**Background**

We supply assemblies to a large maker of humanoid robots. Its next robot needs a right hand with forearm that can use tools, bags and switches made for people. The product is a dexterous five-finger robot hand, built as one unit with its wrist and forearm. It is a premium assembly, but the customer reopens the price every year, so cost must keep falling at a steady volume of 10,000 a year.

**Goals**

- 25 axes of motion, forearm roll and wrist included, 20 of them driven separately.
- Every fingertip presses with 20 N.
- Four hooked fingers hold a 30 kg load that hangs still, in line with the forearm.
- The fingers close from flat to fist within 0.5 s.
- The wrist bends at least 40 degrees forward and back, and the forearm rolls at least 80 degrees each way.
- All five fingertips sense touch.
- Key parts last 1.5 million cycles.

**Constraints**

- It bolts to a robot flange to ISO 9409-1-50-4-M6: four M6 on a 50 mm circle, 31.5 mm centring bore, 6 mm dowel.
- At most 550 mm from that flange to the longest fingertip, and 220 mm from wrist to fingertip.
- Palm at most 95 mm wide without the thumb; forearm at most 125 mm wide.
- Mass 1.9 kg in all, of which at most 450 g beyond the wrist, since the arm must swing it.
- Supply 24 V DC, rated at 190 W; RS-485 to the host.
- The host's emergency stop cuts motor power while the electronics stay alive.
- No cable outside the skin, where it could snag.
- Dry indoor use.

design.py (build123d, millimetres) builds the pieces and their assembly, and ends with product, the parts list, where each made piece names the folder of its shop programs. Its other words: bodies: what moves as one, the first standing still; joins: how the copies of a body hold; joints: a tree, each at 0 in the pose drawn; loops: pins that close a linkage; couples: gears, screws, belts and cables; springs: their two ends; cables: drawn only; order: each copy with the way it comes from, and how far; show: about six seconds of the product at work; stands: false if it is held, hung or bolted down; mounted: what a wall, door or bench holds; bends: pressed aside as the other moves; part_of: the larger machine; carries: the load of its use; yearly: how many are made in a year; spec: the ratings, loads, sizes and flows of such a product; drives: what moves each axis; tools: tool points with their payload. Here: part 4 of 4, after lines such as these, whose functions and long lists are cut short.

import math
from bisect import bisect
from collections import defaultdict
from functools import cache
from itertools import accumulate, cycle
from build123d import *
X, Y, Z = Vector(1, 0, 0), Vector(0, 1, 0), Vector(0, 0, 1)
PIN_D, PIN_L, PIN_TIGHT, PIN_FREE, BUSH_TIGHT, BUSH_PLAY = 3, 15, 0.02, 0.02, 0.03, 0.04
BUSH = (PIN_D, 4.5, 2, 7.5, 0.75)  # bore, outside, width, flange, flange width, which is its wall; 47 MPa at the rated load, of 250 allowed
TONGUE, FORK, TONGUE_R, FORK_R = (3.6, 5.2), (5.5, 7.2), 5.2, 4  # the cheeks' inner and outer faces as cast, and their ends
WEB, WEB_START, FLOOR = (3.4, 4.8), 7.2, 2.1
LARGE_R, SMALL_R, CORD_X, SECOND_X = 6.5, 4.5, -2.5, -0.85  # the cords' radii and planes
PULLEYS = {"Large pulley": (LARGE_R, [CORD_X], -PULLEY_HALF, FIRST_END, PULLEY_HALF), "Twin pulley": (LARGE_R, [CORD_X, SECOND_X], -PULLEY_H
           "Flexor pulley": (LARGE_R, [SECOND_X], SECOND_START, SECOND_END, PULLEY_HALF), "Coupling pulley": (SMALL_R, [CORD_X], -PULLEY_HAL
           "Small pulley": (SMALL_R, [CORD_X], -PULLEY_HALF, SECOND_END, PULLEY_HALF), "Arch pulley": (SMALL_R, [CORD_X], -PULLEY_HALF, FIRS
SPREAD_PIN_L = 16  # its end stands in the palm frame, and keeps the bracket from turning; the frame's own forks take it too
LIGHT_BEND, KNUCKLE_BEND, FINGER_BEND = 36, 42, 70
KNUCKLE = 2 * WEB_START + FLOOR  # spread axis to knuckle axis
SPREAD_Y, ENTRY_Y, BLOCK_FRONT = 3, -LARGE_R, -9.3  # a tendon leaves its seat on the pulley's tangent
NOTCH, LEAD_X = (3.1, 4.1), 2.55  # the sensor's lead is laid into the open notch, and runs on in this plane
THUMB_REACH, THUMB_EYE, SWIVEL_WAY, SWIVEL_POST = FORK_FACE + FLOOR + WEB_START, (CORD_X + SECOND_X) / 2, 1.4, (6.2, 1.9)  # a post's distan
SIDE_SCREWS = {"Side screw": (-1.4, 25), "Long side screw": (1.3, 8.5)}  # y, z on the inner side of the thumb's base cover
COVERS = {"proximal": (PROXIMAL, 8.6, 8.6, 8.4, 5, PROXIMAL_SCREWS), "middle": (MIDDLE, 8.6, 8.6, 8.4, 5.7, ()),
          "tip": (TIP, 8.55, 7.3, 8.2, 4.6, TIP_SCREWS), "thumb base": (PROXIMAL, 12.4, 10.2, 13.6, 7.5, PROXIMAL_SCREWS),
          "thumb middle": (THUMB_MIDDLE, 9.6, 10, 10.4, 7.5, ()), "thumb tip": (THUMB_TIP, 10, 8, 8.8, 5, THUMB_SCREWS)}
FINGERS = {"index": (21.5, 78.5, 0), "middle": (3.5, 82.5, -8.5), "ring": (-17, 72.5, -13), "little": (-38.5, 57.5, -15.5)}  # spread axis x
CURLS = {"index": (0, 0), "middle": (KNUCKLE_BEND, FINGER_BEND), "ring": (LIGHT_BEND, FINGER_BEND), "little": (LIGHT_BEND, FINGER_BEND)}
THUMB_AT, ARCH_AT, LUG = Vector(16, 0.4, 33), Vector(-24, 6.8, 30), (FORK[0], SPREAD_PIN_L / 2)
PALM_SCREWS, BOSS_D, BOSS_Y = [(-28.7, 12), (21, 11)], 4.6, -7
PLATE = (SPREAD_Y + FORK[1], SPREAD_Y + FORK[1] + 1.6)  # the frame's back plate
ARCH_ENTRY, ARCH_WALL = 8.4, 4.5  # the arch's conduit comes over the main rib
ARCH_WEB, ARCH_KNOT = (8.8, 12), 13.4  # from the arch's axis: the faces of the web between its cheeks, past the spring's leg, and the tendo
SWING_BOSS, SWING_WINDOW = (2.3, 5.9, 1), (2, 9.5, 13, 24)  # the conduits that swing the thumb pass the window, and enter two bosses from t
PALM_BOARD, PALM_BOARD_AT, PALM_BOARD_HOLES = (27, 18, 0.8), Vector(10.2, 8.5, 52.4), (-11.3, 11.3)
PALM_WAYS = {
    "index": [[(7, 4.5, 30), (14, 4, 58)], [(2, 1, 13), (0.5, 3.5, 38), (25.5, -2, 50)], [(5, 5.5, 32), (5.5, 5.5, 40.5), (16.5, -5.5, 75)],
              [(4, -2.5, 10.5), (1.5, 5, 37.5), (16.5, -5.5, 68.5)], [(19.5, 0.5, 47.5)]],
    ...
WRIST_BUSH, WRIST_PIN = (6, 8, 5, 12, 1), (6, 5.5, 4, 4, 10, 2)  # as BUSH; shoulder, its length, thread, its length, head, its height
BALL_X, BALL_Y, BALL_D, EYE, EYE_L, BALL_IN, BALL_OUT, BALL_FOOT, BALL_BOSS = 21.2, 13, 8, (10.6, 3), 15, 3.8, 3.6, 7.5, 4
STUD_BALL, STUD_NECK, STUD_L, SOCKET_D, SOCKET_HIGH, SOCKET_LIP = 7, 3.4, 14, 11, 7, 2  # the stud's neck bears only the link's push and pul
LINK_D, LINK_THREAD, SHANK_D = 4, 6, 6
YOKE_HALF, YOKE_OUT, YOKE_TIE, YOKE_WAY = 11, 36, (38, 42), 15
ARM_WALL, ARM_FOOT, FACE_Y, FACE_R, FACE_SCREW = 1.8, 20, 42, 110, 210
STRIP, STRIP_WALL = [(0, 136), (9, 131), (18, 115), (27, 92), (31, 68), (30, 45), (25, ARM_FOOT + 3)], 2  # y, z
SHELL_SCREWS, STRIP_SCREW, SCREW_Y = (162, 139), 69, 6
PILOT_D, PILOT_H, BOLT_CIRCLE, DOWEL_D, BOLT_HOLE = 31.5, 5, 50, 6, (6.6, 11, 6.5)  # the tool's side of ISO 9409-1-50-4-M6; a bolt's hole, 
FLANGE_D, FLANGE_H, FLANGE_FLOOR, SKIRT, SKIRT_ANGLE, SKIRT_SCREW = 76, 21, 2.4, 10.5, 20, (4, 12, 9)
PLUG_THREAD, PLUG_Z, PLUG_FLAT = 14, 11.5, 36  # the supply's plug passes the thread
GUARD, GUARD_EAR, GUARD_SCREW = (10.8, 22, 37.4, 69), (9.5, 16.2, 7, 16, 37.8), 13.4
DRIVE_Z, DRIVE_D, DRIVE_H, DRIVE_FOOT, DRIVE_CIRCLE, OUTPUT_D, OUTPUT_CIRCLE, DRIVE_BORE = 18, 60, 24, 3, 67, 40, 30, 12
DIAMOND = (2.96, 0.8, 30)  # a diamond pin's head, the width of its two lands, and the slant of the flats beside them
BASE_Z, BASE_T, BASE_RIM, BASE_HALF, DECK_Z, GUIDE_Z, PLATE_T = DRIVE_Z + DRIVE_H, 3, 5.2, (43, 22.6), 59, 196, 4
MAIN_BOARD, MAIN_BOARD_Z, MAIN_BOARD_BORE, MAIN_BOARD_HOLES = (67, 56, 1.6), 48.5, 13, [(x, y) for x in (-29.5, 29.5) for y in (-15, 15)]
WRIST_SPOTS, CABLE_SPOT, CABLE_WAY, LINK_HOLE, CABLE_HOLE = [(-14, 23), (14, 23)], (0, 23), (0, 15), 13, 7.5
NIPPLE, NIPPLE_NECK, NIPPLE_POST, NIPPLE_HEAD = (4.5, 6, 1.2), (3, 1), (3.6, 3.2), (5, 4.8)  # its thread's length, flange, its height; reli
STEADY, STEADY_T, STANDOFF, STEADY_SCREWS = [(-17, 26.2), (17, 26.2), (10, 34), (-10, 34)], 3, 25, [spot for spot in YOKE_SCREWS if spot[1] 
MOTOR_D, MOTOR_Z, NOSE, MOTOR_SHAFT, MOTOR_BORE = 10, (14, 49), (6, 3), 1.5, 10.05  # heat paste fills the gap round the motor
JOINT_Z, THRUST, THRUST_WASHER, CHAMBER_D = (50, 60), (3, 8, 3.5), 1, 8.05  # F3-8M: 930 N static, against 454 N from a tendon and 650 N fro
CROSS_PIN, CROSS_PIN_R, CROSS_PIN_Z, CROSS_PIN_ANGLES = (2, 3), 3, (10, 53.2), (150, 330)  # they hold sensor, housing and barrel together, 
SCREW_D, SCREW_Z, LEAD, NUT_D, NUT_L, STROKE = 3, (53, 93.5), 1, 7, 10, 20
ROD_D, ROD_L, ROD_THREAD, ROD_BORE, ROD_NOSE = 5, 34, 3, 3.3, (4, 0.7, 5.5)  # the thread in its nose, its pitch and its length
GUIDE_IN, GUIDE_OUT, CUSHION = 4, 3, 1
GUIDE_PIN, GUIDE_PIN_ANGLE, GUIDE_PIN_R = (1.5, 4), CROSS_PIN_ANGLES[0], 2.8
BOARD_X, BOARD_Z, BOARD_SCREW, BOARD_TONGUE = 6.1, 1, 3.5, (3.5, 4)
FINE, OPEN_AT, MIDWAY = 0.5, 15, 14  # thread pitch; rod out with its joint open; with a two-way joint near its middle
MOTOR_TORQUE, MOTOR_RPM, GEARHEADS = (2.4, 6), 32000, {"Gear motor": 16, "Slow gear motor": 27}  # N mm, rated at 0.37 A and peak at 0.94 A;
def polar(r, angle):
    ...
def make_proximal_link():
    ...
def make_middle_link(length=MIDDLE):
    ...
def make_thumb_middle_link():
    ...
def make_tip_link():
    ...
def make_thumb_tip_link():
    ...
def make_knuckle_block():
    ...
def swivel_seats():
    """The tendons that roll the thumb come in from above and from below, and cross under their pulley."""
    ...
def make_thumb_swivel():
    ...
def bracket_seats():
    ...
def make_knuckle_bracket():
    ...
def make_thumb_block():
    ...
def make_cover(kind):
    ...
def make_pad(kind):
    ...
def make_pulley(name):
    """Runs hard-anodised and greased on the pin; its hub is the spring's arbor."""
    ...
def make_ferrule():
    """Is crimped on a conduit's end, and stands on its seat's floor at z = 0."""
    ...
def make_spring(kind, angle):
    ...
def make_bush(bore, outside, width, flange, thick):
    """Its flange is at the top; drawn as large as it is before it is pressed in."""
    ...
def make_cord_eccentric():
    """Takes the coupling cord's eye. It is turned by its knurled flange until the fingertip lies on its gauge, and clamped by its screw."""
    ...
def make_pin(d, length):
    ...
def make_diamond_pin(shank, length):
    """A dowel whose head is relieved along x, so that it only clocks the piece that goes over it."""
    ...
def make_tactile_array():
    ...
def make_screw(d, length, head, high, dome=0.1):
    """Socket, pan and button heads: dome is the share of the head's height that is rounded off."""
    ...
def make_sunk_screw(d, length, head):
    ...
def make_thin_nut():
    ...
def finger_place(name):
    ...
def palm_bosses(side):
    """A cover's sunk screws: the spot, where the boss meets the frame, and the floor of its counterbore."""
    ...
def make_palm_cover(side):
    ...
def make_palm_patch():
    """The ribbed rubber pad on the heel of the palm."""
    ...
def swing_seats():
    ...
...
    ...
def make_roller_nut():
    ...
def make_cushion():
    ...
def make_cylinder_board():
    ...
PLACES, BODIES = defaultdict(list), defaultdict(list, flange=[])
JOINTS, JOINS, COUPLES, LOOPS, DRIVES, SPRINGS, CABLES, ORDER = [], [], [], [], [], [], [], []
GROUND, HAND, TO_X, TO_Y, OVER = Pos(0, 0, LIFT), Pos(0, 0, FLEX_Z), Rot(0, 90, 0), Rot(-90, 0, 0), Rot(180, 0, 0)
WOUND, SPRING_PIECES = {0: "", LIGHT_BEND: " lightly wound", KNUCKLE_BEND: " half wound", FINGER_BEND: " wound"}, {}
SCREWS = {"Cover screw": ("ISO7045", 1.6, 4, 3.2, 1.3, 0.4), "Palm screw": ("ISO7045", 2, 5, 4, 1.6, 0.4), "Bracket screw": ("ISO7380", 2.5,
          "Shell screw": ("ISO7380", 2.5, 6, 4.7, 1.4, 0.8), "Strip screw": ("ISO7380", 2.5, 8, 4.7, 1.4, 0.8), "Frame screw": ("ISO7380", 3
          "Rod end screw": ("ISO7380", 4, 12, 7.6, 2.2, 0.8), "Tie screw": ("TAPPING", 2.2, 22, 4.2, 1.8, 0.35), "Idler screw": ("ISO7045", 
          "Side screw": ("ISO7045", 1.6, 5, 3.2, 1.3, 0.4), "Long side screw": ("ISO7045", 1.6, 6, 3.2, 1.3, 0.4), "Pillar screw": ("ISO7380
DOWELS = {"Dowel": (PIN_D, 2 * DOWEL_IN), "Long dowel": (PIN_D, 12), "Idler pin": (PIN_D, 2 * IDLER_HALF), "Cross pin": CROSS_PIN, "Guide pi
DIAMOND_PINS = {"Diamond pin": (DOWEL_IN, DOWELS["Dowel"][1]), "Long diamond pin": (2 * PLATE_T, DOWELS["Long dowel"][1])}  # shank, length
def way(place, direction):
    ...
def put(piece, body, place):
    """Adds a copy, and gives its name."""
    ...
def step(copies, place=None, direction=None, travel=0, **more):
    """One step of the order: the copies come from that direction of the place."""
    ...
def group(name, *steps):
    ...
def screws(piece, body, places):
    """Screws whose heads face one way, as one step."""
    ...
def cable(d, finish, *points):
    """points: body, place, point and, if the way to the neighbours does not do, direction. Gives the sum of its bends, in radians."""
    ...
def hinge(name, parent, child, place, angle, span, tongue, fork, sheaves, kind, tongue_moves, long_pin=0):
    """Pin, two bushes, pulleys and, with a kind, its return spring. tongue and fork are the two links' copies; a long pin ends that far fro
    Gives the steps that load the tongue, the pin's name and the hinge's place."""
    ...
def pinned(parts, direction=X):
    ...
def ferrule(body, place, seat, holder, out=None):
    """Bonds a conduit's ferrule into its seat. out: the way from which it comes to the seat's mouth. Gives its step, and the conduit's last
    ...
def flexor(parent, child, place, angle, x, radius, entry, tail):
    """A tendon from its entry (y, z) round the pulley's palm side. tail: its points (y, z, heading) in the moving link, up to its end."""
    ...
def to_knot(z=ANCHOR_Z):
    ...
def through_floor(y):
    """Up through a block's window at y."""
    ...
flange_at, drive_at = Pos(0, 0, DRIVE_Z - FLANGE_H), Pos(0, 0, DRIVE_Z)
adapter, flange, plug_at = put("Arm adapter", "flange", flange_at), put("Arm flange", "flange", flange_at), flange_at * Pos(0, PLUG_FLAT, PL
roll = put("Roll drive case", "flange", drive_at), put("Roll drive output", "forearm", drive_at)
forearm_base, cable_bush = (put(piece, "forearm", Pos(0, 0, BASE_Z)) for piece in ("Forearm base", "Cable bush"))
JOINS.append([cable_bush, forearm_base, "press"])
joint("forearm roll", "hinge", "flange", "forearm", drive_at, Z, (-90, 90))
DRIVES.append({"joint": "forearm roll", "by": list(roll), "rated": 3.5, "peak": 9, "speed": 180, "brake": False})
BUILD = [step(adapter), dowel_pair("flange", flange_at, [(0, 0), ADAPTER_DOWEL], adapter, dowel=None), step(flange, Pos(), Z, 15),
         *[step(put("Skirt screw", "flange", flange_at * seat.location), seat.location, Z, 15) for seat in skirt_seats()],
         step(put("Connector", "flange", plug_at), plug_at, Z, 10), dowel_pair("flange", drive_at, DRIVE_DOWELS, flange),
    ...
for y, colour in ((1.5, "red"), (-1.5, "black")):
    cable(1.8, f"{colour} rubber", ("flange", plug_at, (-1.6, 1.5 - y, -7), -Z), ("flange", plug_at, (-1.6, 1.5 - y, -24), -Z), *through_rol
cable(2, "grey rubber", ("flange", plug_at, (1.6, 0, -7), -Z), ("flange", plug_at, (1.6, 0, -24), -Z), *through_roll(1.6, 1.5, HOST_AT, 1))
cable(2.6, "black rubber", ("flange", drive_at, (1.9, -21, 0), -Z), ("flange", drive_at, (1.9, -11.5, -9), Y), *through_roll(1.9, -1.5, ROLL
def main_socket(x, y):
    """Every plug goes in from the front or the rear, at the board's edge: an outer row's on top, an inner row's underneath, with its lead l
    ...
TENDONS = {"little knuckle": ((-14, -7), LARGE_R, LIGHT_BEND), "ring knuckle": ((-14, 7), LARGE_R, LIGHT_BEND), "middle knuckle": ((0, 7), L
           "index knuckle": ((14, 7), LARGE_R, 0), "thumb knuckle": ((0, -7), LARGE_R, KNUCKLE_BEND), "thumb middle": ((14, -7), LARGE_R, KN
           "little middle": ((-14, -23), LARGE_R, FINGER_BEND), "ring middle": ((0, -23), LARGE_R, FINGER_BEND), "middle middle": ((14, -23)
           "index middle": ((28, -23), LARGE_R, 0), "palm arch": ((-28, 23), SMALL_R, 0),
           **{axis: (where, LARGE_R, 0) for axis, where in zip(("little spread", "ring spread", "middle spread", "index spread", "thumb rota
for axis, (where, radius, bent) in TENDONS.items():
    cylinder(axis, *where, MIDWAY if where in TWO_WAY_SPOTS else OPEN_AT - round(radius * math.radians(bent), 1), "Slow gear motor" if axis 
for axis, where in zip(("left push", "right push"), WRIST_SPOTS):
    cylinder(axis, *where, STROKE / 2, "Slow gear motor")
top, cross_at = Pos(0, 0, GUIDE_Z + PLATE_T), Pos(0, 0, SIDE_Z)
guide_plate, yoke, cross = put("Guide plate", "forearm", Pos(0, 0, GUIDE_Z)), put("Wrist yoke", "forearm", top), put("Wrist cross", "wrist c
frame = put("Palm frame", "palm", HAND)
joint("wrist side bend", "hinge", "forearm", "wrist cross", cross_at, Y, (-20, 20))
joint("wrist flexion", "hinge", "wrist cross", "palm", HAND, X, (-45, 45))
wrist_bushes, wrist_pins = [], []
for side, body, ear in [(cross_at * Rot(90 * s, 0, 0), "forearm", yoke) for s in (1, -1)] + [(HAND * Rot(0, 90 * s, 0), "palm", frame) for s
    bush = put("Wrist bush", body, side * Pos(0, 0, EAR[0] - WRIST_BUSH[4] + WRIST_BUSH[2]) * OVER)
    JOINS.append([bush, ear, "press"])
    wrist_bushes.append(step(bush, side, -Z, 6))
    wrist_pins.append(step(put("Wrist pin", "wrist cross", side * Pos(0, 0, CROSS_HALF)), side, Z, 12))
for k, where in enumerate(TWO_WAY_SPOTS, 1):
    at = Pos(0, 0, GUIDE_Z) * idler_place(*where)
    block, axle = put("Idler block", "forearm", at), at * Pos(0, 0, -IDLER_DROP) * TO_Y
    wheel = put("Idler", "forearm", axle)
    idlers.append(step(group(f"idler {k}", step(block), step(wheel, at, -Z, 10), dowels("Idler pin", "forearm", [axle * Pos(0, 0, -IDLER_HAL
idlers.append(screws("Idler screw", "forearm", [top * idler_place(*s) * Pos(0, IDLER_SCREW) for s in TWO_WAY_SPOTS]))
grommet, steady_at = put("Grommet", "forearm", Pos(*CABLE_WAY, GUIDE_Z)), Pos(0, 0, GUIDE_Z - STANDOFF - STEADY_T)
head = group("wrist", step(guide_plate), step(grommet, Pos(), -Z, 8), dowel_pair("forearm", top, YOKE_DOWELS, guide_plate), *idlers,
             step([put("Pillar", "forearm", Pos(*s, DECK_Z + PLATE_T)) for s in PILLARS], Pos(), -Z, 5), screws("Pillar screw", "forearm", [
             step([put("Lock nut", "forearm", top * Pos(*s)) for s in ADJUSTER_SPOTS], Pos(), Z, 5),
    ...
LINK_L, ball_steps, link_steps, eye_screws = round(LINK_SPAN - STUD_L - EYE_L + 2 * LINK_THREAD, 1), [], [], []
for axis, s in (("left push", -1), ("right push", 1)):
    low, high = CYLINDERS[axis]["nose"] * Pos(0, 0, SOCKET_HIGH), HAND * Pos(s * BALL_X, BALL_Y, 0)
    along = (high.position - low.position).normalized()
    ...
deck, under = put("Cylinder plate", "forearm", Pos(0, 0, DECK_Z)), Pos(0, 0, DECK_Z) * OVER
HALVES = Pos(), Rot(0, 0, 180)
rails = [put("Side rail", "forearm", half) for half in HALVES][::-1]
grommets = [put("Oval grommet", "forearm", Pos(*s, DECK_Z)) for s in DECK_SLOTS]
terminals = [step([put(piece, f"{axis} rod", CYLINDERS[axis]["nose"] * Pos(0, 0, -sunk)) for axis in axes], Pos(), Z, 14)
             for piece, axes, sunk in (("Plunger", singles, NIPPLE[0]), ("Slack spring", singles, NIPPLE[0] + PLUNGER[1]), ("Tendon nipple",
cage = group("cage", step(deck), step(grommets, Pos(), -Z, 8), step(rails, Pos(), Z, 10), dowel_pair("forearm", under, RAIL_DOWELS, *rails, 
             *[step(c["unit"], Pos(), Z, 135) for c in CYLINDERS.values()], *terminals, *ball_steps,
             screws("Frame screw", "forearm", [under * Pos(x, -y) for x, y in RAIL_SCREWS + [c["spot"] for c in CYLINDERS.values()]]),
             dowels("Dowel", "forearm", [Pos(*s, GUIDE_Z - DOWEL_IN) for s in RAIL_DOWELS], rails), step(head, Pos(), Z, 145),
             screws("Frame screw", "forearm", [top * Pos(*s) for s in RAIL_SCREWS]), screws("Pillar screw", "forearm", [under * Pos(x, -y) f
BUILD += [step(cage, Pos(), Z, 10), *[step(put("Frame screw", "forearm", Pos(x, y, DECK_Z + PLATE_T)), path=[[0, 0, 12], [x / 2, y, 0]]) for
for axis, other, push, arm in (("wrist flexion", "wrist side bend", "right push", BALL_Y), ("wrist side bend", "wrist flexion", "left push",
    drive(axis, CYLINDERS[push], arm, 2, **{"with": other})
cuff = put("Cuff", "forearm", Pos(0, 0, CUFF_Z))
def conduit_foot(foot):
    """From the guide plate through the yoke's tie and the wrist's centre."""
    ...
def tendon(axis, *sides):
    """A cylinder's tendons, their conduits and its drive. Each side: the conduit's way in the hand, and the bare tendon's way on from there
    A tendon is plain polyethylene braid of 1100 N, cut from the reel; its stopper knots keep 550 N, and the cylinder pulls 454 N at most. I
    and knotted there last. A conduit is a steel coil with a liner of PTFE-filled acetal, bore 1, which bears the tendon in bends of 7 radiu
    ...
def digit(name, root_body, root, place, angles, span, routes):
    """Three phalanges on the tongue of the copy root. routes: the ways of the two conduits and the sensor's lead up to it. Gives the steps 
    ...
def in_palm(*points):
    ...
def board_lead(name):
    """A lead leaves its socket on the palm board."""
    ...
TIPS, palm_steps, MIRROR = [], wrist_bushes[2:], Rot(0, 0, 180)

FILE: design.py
board_at = HAND * Plane(PALM_BOARD_AT, x_dir=X, z_dir=-Y).location
palm_steps += [step(put("Palm board", "palm", board_at), Pos(), -Y, 20), screws("Cover screw", "palm", [board_at * Pos(x, 0, PALM_BOARD[2]) for x in PALM_BOARD_HOLES])]

arch_way, cable_way = (in_palm(*points) for points in PALM_WAYS["palm"])
cable(1.6, "black rubber", *main_socket(*CABLE_SPOT), ("forearm", Pos(), (0, MAIN_BOARD[1] / 2 + 8, DECK_Z + 0.6), Z), ("forearm", Pos(), (*CABLE_SPOT, DECK_Z + 30), Z),
      ("forearm", Pos(), (*CABLE_SPOT, GUIDE_Z - STANDOFF), Z), ("forearm", Pos(), (*CABLE_WAY, GUIDE_Z - 3), Z), ("forearm", top, (*CABLE_WAY, 2), Z), *conduit_foot(CABLE_WAY)[1:], *cable_way,
      (*board_lead("wrist")[0][:3], Z))

arch_at = HAND * Plane(ARCH_AT, x_dir=Z, z_dir=-X).location
arch_link = put("Arch link", "arch", HAND)
arch_hinge = hinge("palm arch", "palm", "arch", arch_at, 0, (0, 15), arch_link, frame, ["Arch"], "Spread", True, LUG[1])
arch_ferrule, arch_end = ferrule("palm", HAND, arch_seat(), frame, -Y)
tendon("palm arch", ([*arch_way, *arch_end], flexor("palm", "arch", arch_at, 0, CORD_X, SMALL_R, (-ARCH_ENTRY, -WEB_START),
                                                     [(y + PLATE[1] - ARCH_AT.Y - WEB[1], z, heading) for y, z, heading in to_knot(ARCH_KNOT)])))
palm_steps += [arch_ferrule, step(group("arch", step(arch_link), *arch_hinge["load"]), Pos(), -X, 20), pinned(arch_hinge, -X)]

# The thumb swings out of the palm's plane (abduction), rolls about its own length (rotation) and bends
SPREAD = Pos(0, SPREAD_Y, 0) * Rot(0, 0, -90)  # the spread hinge in its knuckle block
swing_at = HAND * Plane(THUMB_AT, x_dir=-Z, z_dir=-Y).location
swivel_at = swing_at * Rot(KNUCKLE_BEND, 0, 0) * Rot(0, 0, 90)
turn_at = swivel_at * Pos(0, 0, KNUCKLE)
base_at = turn_at * Plane((THUMB_REACH, 0, 0), x_dir=Z, z_dir=X).location
swivel, thumb_block = put("Thumb swivel", "thumb swivel", swivel_at), put("Thumb block", "thumb block", turn_at)
swing = hinge("thumb abduction", "palm", "thumb swivel", swing_at, KNUCKLE_BEND, (0, 70), swivel, frame, ["Large"], None, True, LUG[1])
turn = hinge("thumb rotation", "thumb swivel", "thumb block", turn_at, 0, (-50, 50), swivel, thumb_block, ["Twin"], None, False)
*ways, knuckle_way, middle_way, lead_way = (in_palm(*points) for points in PALM_WAYS["thumb"])
swing_ferrules, swing_ends = zip(*(ferrule("palm", HAND, seat, frame) for seat in swing_seats()))
turn_ferrules, turn_ends = zip(*(ferrule("thumb swivel", swivel_at, seat, swivel) for seat in swivel_seats()))
tendon("thumb abduction", *[([*lead_in, *end], flexor("palm", "thumb swivel", side, s * KNUCKLE_BEND, s * CORD_X, LARGE_R, (-LARGE_R, THUMB_AT.Y - SWING_BOSS[1]), through_floor(s * SWIVEL_WAY)))
                            for side, s, lead_in, end in zip((swing_at, swing_at * MIRROR), (1, -1), ways, swing_ends)])
on_pulley = [(*polar(LARGE_R + 0.01, angle), angle - 90) for angle in (165, 130)]
tendon("thumb rotation", *[([*lead_in, *end], [*flexor("thumb swivel", "thumb block", side, 0, s * x, LARGE_R, (SWIVEL_POST[0], -LARGE_R), on_pulley + through_floor(0)[:1]),
                                               *[("thumb block", side, (s * THUMB_EYE, y, z), Z) for y, z, _ in through_floor(0)[1:]]])
                           for side, s, x, lead_in, end in zip((turn_at, turn_at * MIRROR), (1, -1), (CORD_X, SECOND_X), ways[2:], turn_ends)])
load, rest = digit("thumb", "thumb block", thumb_block, base_at, (KNUCKLE_BEND, KNUCKLE_BEND), 75,
                   [[*knuckle_way, ("thumb block", turn_at, (-1.5, 7.7, -2.8), (1, -0.3, 0.06))], middle_way, [*board_lead("thumb"), *lead_way, ("thumb block", turn_at, (-1, 8.4, 3.8), X)]])
outer_thumb = group("outer thumb", step(thumb_block), *load, *rest)
thumb = group("thumb", step(swivel), *turn_ferrules, *swing["load"], *turn["load"], step(outer_thumb, turn_at, Z, 18), pinned(turn, -X))
palm_steps += [*swing_ferrules, step(thumb, swing_at * Rot(KNUCKLE_BEND, 0, 0), Z, 30), pinned(swing, -X)]

for finger in FINGERS:
    at, carrier, body = HAND * finger_place(finger), "arch" if finger == "little" else "palm", f"{finger} knuckle block"
    bracket, block = put("Knuckle bracket", carrier, at), put("Knuckle block", body, at)
    spread = hinge(f"{finger} spread", carrier, body, at * SPREAD, 0, (-15, 15), block, bracket, ["Large"], None, True, FORK[1])
    *ways, knuckle_way, middle_way, lead_way = (in_palm(*points) for points in PALM_WAYS[finger])
    spread_ferrules, ends = zip(*(ferrule(carrier, at, seat, bracket) for seat in bracket_seats()))
    tendon(f"{finger} spread", *[([*lead_in, *end], flexor(carrier, body, side, 0, x, LARGE_R, (ENTRY_Y, -WEB_START), through_floor(0)))
                                 for side, x, lead_in, end in zip((at * SPREAD, at * SPREAD * MIRROR), (CORD_X, -CORD_X), ways, ends)])
    load, rest = digit(finger, body, block, at * Pos(0, 0, KNUCKLE), CURLS[finger], 90,
                       [knuckle_way, middle_way, [*board_lead(finger), *lead_way, (carrier, at, (sum(NOTCH) / 2, ENTRY_Y, -6))]])
    whole = group(f"{finger} finger", step(block), *spread["load"], *load, step(bracket, at, -Z, 14), pinned(spread), *spread_ferrules, *rest)
    palm_steps += [step(whole, path=[[0, -2, 0], [25 * v for v in way(at, Z)]]), screws("Bracket screw", carrier, [HAND * Pos(bracket_screw(finger)) * TO_Y])]

# Covers of palm and forearm
covers = [put(piece, "palm", HAND) for piece in ("Palm cover", "Back cover")]
patch = put("Palm patch", "palm", HAND)
JOINS.append([patch, covers[0], "glue"])
for cover, side, path in zip(covers, (-1, 1), ([[0, -9.5, 0], [-45, 0, -2], [0, 0, -100]], [[0, 25, 0]])):
    heads = [HAND * Pos(x, floor, z) * Rot(-90 * side, 0, 0) for (x, z), _, floor in palm_bosses(side)]
    palm_steps += [step(cover, path=path), screws("Palm screw", "palm", heads[:len(PALM_SCREWS)])]
palm_steps += [screws("Tie screw", "palm", heads[len(PALM_SCREWS):]), step(patch, Pos(), -Y, 5)]
# The cuff comes before the shells, stretched by two fifths over the closed hand, and comes off the same way
BUILD += [step(group("hand", step(frame), *palm_steps), Pos(), Z, 30), *wrist_pins[2:], *eye_screws, step(cuff, in_place="opened")]
shells = [put("Forearm shell", "forearm", half) for half in HALVES]
for shell, half in zip(shells, HALVES):
    BUILD += [step(shell, half, -Y, 60), screws("Shell screw", "forearm", [half * Pos(0, -YOKE_OUT - 2, FACE_SCREW) * Rot(90, 0, 0)])]
for half in HALVES:
    strip = put("Side strip", "forearm", half)
    BUILD += [step(strip, half, X, 20), *[screws("Shell screw", "forearm", [half * on_side(y, z).location]) for z in SHELL_SCREWS for y in (-SCREW_Y, SCREW_Y)],
              *[screws("Strip screw", "forearm", [half * on_side(y, STRIP_SCREW, STRIP_WALL).location]) for y in (-SCREW_Y, SCREW_Y)]]
# On the robot, the guard goes over the supply's plug last
BUILD += [step(put("Plug guard", "flange", flange_at), Pos(), Y, 40),
          screws("Shell screw", "flange", [flange_at * Pos(s * GUARD_SCREW, GUARD_EAR[4], PLUG_Z) * TO_Y for s in (1, -1)])]

if __name__ == "__main__":
    def copies(name, piece):
        return [place * piece for place in PLACES[name]]

    def screw_copies(name):
        return copies(name, make_screw(*SCREWS[name][1:]))

    assembly = Compound(children=[
        *copies("Arm adapter", make_arm_adapter()),  # Arm adapter
        *copies("Arm flange", make_arm_flange()),  # Arm flange
        *copies("Skirt screw", make_sunk_screw(*SKIRT_SCREW)),  # Skirt screw
        *copies("Dowel", make_pin(*DOWELS["Dowel"])),  # Dowel
        *copies("Long dowel", make_pin(*DOWELS["Long dowel"])),  # Long dowel
        *copies("Diamond pin", make_diamond_pin(*DIAMOND_PINS["Diamond pin"])),  # Diamond pin
        *copies("Long diamond pin", make_diamond_pin(*DIAMOND_PINS["Long diamond pin"])),  # Long diamond pin
        *copies("Connector", make_connector()),  # Connector
        *copies("Plug guard", make_plug_guard()),  # Plug guard
        *copies("Roll drive case", make_roll_drive()),  # Roll drive case
        *copies("Roll drive output", make_roll_output()),  # Roll drive output
        *copies("Forearm base", make_forearm_base()),  # Forearm base
        *copies("Cable bush", make_cable_bush()),  # Cable bush
        *copies("Main board", make_main_board()),  # Main board
        *copies("Cylinder plate", make_cylinder_plate()),  # Cylinder plate
        *copies("Side rail", make_side_rail()),  # Side rail
        *copies("Pillar", make_pillar()),  # Pillar
        *copies("Guide plate", make_guide_plate()),  # Guide plate
        *copies("Grommet", make_grommet()),  # Grommet
        *copies("Oval grommet", make_oval_grommet()),  # Oval grommet
        *copies("Standoff", make_standoff()),  # Standoff
        *copies("Rod steady", make_rod_steady()),  # Rod steady
        *copies("Tendon nipple", make_tendon_nipple()),  # Tendon nipple
        *copies("Plunger", make_plunger()),  # Plunger
        *copies("Slack spring", make_slack_spring()),  # Slack spring
        *copies("Adjuster", make_adjuster()),  # Adjuster
        *copies("Idler block", make_idler_block()),  # Idler block
        *copies("Idler", make_idler()),  # Idler
        *copies("Idler pin", make_pin(*DOWELS["Idler pin"])),  # Idler pin
        *copies("Lock nut", make_thin_nut()),  # Lock nut
        *copies("Forearm shell", make_forearm_shell()),  # Forearm shell
        *copies("Side strip", make_side_strip()),  # Side strip
        *copies("Force sensor", make_force_sensor()),  # Force sensor
        *copies("Motor housing", make_motor_housing()),  # Motor housing
        *copies("Gear motor", make_gear_motor()),  # Gear motor
        *copies("Gear motor shaft", make_motor_shaft()),  # Gear motor shaft
        *copies("Slow gear motor", make_gear_motor()),  # Slow gear motor
        *copies("Slow gear motor shaft", make_motor_shaft()),  # Slow gear motor shaft
        *copies("Thrust bearing outer ring", make_housing_washer()),  # Thrust bearing outer ring
        *copies("Thrust bearing inner ring", make_shaft_washer()),  # Thrust bearing inner ring
        *copies("Barrel", make_barrel()),  # Barrel
        *copies("Roller screw", make_roller_screw()),  # Roller screw
        *copies("Roller nut", make_roller_nut()),  # Roller nut
        *copies("Rod", make_rod()),  # Rod
        *copies("Cushion", make_cushion()),  # Cushion
        *copies("Cross pin", make_pin(*CROSS_PIN)),  # Cross pin
        *copies("Guide block", make_guide_block()),  # Guide block
        *copies("Guide pin", make_pin(*GUIDE_PIN)),  # Guide pin
        *copies("Cylinder board", make_cylinder_board()),  # Cylinder board
        *copies("Wrist yoke", make_wrist_yoke()),  # Wrist yoke
        *copies("Wrist cross", make_wrist_cross()),  # Wrist cross
        *copies("Wrist bush", make_bush(*WRIST_BUSH)),  # Wrist bush
        *copies("Wrist pin", make_wrist_pin()),  # Wrist pin
        *copies("Ball stud", make_ball_stud()),  # Ball stud
        *copies("Ball socket", make_ball_socket()),  # Ball socket
        *copies("Push link", make_push_link(LINK_L)),  # Push link
        *copies("Rod end", make_rod_end()),  # Rod end
        *copies("Rod end ball", make_rod_end_ball()),  # Rod end ball
        *copies("Cuff", make_cuff()),  # Cuff
        *copies("Palm frame", make_palm_frame()),  # Palm frame
        *copies("Palm board", make_palm_board()),  # Palm board
        *copies("Arch link", make_arch_link()),  # Arch link
        *copies("Palm cover", make_palm_cover(-1)),  # Palm cover
        *copies("Back cover", make_palm_cover(1)),  # Back cover
        *copies("Palm patch", make_palm_patch()),  # Palm patch
        *copies("Knuckle bracket", make_knuckle_bracket()),  # Knuckle bracket
        *copies("Knuckle block", make_knuckle_block()),  # Knuckle block
        *copies("Thumb swivel", make_thumb_swivel()),  # Thumb swivel
        *copies("Thumb block", make_thumb_block()),  # Thumb block
        *copies("Proximal link", make_proximal_link()),  # Proximal link
        *copies("Middle link", make_middle_link()),  # Middle link
        *copies("Tip link", make_tip_link()),  # Tip link
        *copies("Thumb middle link", make_thumb_middle_link()),  # Thumb middle link
        *copies("Thumb tip link", make_thumb_tip_link()),  # Thumb tip link
        *copies("Hinge pin", make_pin(PIN_D, PIN_L)),  # Hinge pin
        *copies("Hinge bush", make_bush(*BUSH)),  # Hinge bush
        *copies("Cord eccentric", make_cord_eccentric()),  # Cord eccentric
        *copies("Spread pin", make_pin(PIN_D, SPREAD_PIN_L)),  # Spread pin
        *copies("Large pulley", make_pulley("Large pulley")),  # Large pulley
        *copies("Small pulley", make_pulley("Small pulley")),  # Small pulley
        *copies("Twin pulley", make_pulley("Twin pulley")),  # Twin pulley
        *copies("Flexor pulley", make_pulley("Flexor pulley")),  # Flexor pulley
        *copies("Coupling pulley", make_pulley("Coupling pulley")),  # Coupling pulley
        *copies("Arch pulley", make_pulley("Arch pulley")),  # Arch pulley

        *copies("Ferrule", make_ferrule()),  # Ferrule
        *copies("Finger spring", make_spring("Finger", 0)),  # Finger spring
        *copies("Finger spring half wound", make_spring("Finger", KNUCKLE_BEND)),  # Finger spring half wound
        *copies("Finger spring wound", make_spring("Finger", FINGER_BEND)),  # Finger spring wound
        *copies("Knuckle spring", make_spring("Knuckle", 0)),  # Knuckle spring
        *copies("Knuckle spring lightly wound", make_spring("Knuckle", LIGHT_BEND)),  # Knuckle spring lightly wound
        *copies("Knuckle spring half wound", make_spring("Knuckle", KNUCKLE_BEND)),  # Knuckle spring half wound
        *copies("Spread spring", make_spring("Spread", 0)),  # Spread spring
        *copies("Tactile array", make_tactile_array()),  # Tactile array
        *copies("Proximal cover", make_cover("proximal")),  # Proximal cover
        *copies("Proximal pad", make_pad("proximal")),  # Proximal pad
        *copies("Middle cover", make_cover("middle")),  # Middle cover
        *copies("Middle pad", make_pad("middle")),  # Middle pad
        *copies("Tip cover", make_cover("tip")),  # Tip cover
        *copies("Tip pad", make_pad("tip")),  # Tip pad
        *copies("Thumb base cover", make_cover("thumb base")),  # Thumb base cover
        *copies("Thumb base pad", make_pad("thumb base")),  # Thumb base pad
        *copies("Thumb middle cover", make_cover("thumb middle")),  # Thumb middle cover
        *copies("Thumb middle pad", make_pad("thumb middle")),  # Thumb middle pad
        *copies("Thumb tip cover", make_cover("thumb tip")),  # Thumb tip cover
        *copies("Thumb tip pad", make_pad("thumb tip")),  # Thumb tip pad
        *screw_copies("Cover screw"),  # Cover screw
        *screw_copies("Palm screw"),  # Palm screw
        *screw_copies("Bracket screw"),  # Bracket screw
        *screw_copies("Shell screw"),  # Shell screw
        *screw_copies("Strip screw"),  # Strip screw
        *screw_copies("Frame screw"),  # Frame screw
        *screw_copies("Rod end screw"),  # Rod end screw
        *screw_copies("Tie screw"),  # Tie screw
        *screw_copies("Idler screw"),  # Idler screw
        *screw_copies("Side screw"),  # Side screw
        *screw_copies("Long side screw"),  # Long side screw
        *screw_copies("Pillar screw"),  # Pillar screw
    ])


def made(name, material, finish, **more):
    return {name: {"folder": name.lower().replace(" ", "_"), "material": material, "finish": finish, **more}}


def thread(male, d, pitch, start, end):
    return {"male": male, "d": d, "pitch": pitch, "from": list(start), "to": list(end)}


def axial(male, d, pitch, z0, z1):
    return thread(male, d, pitch, (0, 0, z0), (0, 0, z1))


def unit(name, *parts, **more):
    """A bought unit; parts: name, grams, threads."""
    return {piece: {"bought": name, "material": "steel", "finish": "steel", "grams": grams, **({"threads": threads} if threads else {}), **more} for piece, grams, threads in parts}


CAST, BLACK, GREY, DARK = "aluminium A380", "#1c1c1e paint", "#9a9a96 plastic", "#353638 plastic"
MIM, PLATE_ALLOY = "stainless steel 420", "aluminium 7075-T6"
PIECES = {}
for name in ("Proximal link", "Middle link", "Thumb middle link", "Tip link", "Thumb tip link", "Palm frame", "Arm flange"):
    PIECES |= made(name, CAST, BLACK)
for name in ("Knuckle block", "Knuckle bracket", "Thumb swivel", "Thumb block", "Arch link"):
    PIECES |= made(name, MIM, BLACK)
for name in ("Wrist yoke", "Side rail", "Forearm base", "Idler block"):
    PIECES |= made(name, CAST, "aluminium")
PIECES |= made("Wrist cross", MIM, "stainless steel")
for kind in COVERS:
    PIECES |= made(f"{kind.capitalize()} cover", "PC-ABS", DARK if kind in ("thumb base", "thumb middle") else GREY) | made(f"{kind.capitalize()} pad", "rubber NBR", "black rubber")
for name, finish in (("Palm cover", "#202122 plastic"), ("Back cover", "#202122 plastic"), ("Forearm shell", DARK), ("Side strip", "#bdb6b3 plastic"), ("Plug guard", DARK)):
    PIECES |= made(name, "PC-ABS", finish)
for name in SPRING_PIECES:
    PIECES |= made(name, "spring steel", "steel", flexible=True)
for name in PULLEYS:
    PIECES |= made(name, "aluminium 6061-T6", "black anodised aluminium" if name == "Small pulley" else "anodised aluminium")
for name in ("Cylinder plate", "Guide plate", "Pillar", "Tendon nipple"):
    PIECES |= made(name, PLATE_ALLOY, "aluminium")
for name in ("Main board", "Palm board", "Cylinder board"):
    PIECES |= made(name, "FR4", "black plastic")
PIECES |= made("Palm patch", "rubber NBR", "#3a3a3a rubber") | made("Cuff", "silicone", "#333435 rubber") | made("Guide block", "acetal (POM)", "white plastic")
PIECES |= made("Motor housing", "aluminium 6061-T6", "black anodised aluminium", threads=[axial(False, NOSE[0], FINE, MOTOR_Z[1], MOTOR_Z[1] + NOSE[1])])
PIECES |= made("Barrel", "aluminium 6061-T6", "black anodised aluminium") | made("Arm adapter", "aluminium 6061-T6", "black anodised aluminium")
PIECES |= made("Idler", "phosphor bronze", "bronze") | made("Cord eccentric", "brass C360", "brass")
PIECES |= made("Rod", "stainless steel 303", "stainless steel") | made("Push link", "stainless steel 303", "stainless steel") | made("Adjuster", "aluminium 6061-T6", "anodised aluminium")
PIECES |= made("Plunger", "brass C360", "brass") | made("Slack spring", "spring steel", "steel") | made("Rod steady", "acetal (POM)", "white plastic")
PIECES |= {name: {"bought": f"{s[0]} {'M' * (s[0] != 'TAPPING')}{s[1]}x{s[2]}", "finish": "zinc steel" if name in SIDE_SCREWS else "blackened steel"} for name, s in SCREWS.items()}
# Every thread in metal gets threadlocker; the two rod end screws are of class 12.9.
PIECES |= {"Lock nut": {"bought": "ISO4035 M3"}, "Cushion": {"bought": f"ORING {ROD_D}x{CUSHION}"}, "Skirt screw": {"bought": f"ISO10642 M{SKIRT_SCREW[0]}x{SKIRT_SCREW[1]}", "finish": "blackened steel"}}
PIECES |= {name: {"bought": f"ISO2338 {d}x{length}"} for name, (d, length) in DOWELS.items()}
for name, length in {"Hinge pin": PIN_L, "Spread pin": SPREAD_PIN_L}.items():
    PIECES |= unit(f"hardened and ground dowel pin {PIN_D} m6 x {length}, 60 HRC", (name, round(0.00616 * PIN_D ** 2 * length, 2), []))
for name, grams in {"Diamond pin": 0.27, "Long diamond pin": 0.59}.items():
    PIECES |= unit(f"hardened and ground dowel pin {PIN_D} m6 x {DIAMOND_PINS[name][1]} with diamond head {DIAMOND[0]} g6, 60 HRC", (name, grams, []))
PIECES |= unit("flanged plain bearing 3x4.5x2, flange 7.5x0.75, steel-backed PTFE", ("Hinge bush", 0.25, []))
PIECES |= unit("flanged plain bearing 6x8x5, steel-backed PTFE", ("Wrist bush", 1.4, []))
PIECES |= unit("low-head shoulder screw 6 x 5.5, M4, hardened and ground", ("Wrist pin", 2.7, [axial(True, WRIST_PIN[2], 0.7, 0, -WRIST_PIN[3])]))
PIECES |= unit("thrust ball bearing F3-8M 3x8x3.5", ("Thrust bearing outer ring", 0.5, []), ("Thrust bearing inner ring", 0.3, []))
for name, ratio in GEARHEADS.items():
    PIECES |= unit(f"brushless coreless gear motor 10 mm, 24 V, 6.4 N mm/A, 14 ohm, planetary {ratio}:1, sine encoder and thermistor",
                   (name, 14.5, [axial(True, NOSE[0], FINE, MOTOR_Z[1], MOTOR_Z[1] + NOSE[1])]), (f"{name} shaft", 0.1, []))
PIECES |= unit("planetary roller screw 3 x 1, nut with guide lug and position magnet", ("Roller screw", 2.2, [axial(True, SCREW_D, 0.5, SCREW_Z[0], JOINT_Z[1] - THRUST[2])]),
               ("Roller nut", 2.7, [axial(False, ROD_D, FINE, NUT_L, NUT_L - ROD_THREAD)]))
PIECES |= unit("force sensor 12 mm, 1 kN, strain-gauge bridge",
               ("Force sensor", 3.5, [axial(False, 3, 0.5, 0, 5), thread(False, 1.6, 0.35, (BOARD_X, 0, BOARD_SCREW), (BOARD_X - 3.8, 0, BOARD_SCREW))]))
PIECES |= unit("axial ball joint M4, ball 7, hardened housing ground to 11",
               ("Ball socket", 5.7, [axial(True, *ROD_NOSE[:2], -SOCKET_HIGH, -SOCKET_HIGH - NIPPLE[0])]), ("Ball stud", 2.8, [axial(False, LINK_D, 0.7, STUD_L, STUD_L - LINK_THREAD)]))
PIECES |= unit("rod end, bore 4, shank M4, high misalignment", ("Rod end", 2.6, [axial(False, LINK_D, 0.7, -EYE_L, LINK_THREAD - EYE_L)]), ("Rod end ball", 1.6, []))
PIECES |= unit("crimp end ferrule for a 1.6 mm conduit", ("Ferrule", 0.04, []), material="stainless steel", finish="stainless steel")
PIECES |= unit("hollow-shaft servo actuator 60 mm, 24 V 25 W, strain wave 100:1, encoder and driver on a separate 24 V logic input", ("Roll drive case", 175, []),
               ("Roll drive output", 45, [thread(False, 3, 0.5, (*s, DRIVE_H), (*s, DRIVE_H - 6)) for s in OUTPUT_SCREWS]), finish="black anodised aluminium")
PIECES |= unit("panel connector M12 with M14 x 1 thread and leads, 2 x 12 A and 4 signal pins", ("Connector", 11, [axial(True, PLUG_THREAD, 1, 0, -7)]), finish="nickel")
PIECES |= unit("hexagon standoff M3 x 25, male and female, steel", ("Standoff", 5, [axial(True, 3, 0.5, 0, 8), axial(False, 3, 0.5, -STANDOFF, 7 - STANDOFF)]))
PIECES |= unit("rubber grommet for a 7.5 mm hole", ("Grommet", 0.3, []), material="rubber", finish="black rubber")
PIECES |= unit("rubber sleeve grommet for a 12 mm hole", ("Cable bush", 0.2, []), material="rubber", finish="black rubber")
PIECES |= unit("oval rubber grommet for an 8 x 3.6 slot", ("Oval grommet", 0.1, []), material="rubber", finish="black rubber")
PIECES |= unit("tactile sensor array 8 x 4 on flex, 3.3 V", ("Tactile array", 0.2, []), material="polyimide", finish="#b8741a plastic")


def pose(fingers=(), thumb=(KNUCKLE_BEND, 0, KNUCKLE_BEND, KNUCKLE_BEND), **more):
    move = {name.replace("_", " "): value for name, value in more.items()}
    for finger, angles in zip(FINGERS, fingers):
        move |= {f"{finger} {part}": angle - TENDONS[f"{finger} {part}"][2] for part, angle in zip(("knuckle", "middle"), angles)}
    return move | {f"thumb {part}": angle - drawn for part, angle, drawn in zip(("abduction", "rotation", "knuckle", "middle"), thumb, (KNUCKLE_BEND, 0, KNUCKLE_BEND, KNUCKLE_BEND))}


OPEN, OPEN_THUMB = [(0, 0)] * 4, (10, 0, 25, 10)
product = {
    "name": "Five-finger tendon hand with forearm",
    "yearly": 10000,
    "pieces": PIECES,
    "bodies": dict(BODIES),
    "joins": JOINS,
    "joints": JOINTS,  # each has its whole range once the other digits are out of its way; the controller keeps them apart, and index and ring finger off the palm's rim
    "loops": LOOPS,
    "couples": COUPLES,
    "springs": SPRINGS,
    "bends": [[cuff, other] for other in (*covers, frame)],  # the soft cuff gives as the palm tilts
    "drives": DRIVES,
    "tools": [{"on": pad, "at": at, "payload_kg": 2} for pad, at in TIPS],
    # Supply, from the host at the connector: 24 V, 10 A fuse on the main board. 8 A with every drive at its rating; the controller shares out no more than 7.9 A, boards included.
    # Motor rail, 24 V: a high-side MOSFET that is on only while the host's stop loop is closed; it feeds 19 cylinders (0.37 A, limited to 1 A), each behind a resettable 0.75 A fuse,
    # and the roll drive (1 A, 2.6 A at its peak) behind a 3 A fuse and a 3 A plug.
    # Logic rail, 24 V behind a 1 A fuse, which stays on at a stop; the main board and each cylinder's board step it down to 3.3 V, 0.6 A.
    # Each cylinder: flat 4-core lead (motor rail, ground, logic rail, bus) to its own board with controller, three-phase bridge (2.5 A), Hall sensors for the nut and gauge amplifier;
    # short leads to the motor, its encoder and thermistor, and the force sensor. The Hall sensors find the rod at the start, and the encoder counts from there.
    # Heat: a motor loses 1.9 W at its rating and 8.5 W under 20 N at a fingertip, which it holds for some seconds; its board then lowers the current by the thermistor.
    # Roll drive: own driver and encoder on the logic rail, 5-core lead through its hollow shaft. Host: RS-485, behind a TVS array, and the stop loop on the connector's 4 signal pins.
    # Fingertips: a lead from each tactile array to the palm board's switch, and a 4-core cable (3.3 V, I2C) through the wrist to a socket that takes no other plug.
    # There are no brakes and no fans: without power the hand lets go, so the host sets its load down before it opens the stop loop.
    "cables": CABLES,
    "order": ORDER + BUILD,  # the cables go in before the covers; to change a cylinder or the main board, the shells come off, the plugs are pulled and the cage is unscrewed
    "show": [{"move": pose(OPEN, OPEN_THUMB), "seconds": 0.8},
             {"move": pose(OPEN, (10, 30, 25, 10), index_spread=-12, little_spread=12, ring_spread=5, wrist_side_bend=15, forearm_roll=35), "seconds": 1},
             {"move": pose([(60, 55)] * 4, (20, 0, 25, 20), index_spread=0, little_spread=4, ring_spread=0, wrist_side_bend=0, wrist_flexion=30, palm_arch=4), "seconds": 1.2},
             {"move": pose(OPEN, (10, -30, 25, 10), wrist_flexion=-25, forearm_roll=-35, palm_arch=0, little_spread=0), "seconds": 1.2},
             {"move": pose([(40, 35), (10, 10), (5, 10), (0, 10)], (55, 10, 30, 25), wrist_flexion=0, forearm_roll=0), "seconds": 1},
             {"move": pose(CURLS.values()), "seconds": 1}],
    "stands": False,
    "mounted": [adapter],
    "part_of": "humanoid robot arm",
    "carries": [{"on": [f"Proximal pad-{k + 1}" for k in range(len(FINGERS))], "newtons": 300, "way": [0, 0, 1]}],  # a bag that hangs in the fingers
    "spec": {"grams": 1900, "volts": 24, "watts": 190, "mates": [[adapter, f"PCD {BOLT_CIRCLE}"]]},
}
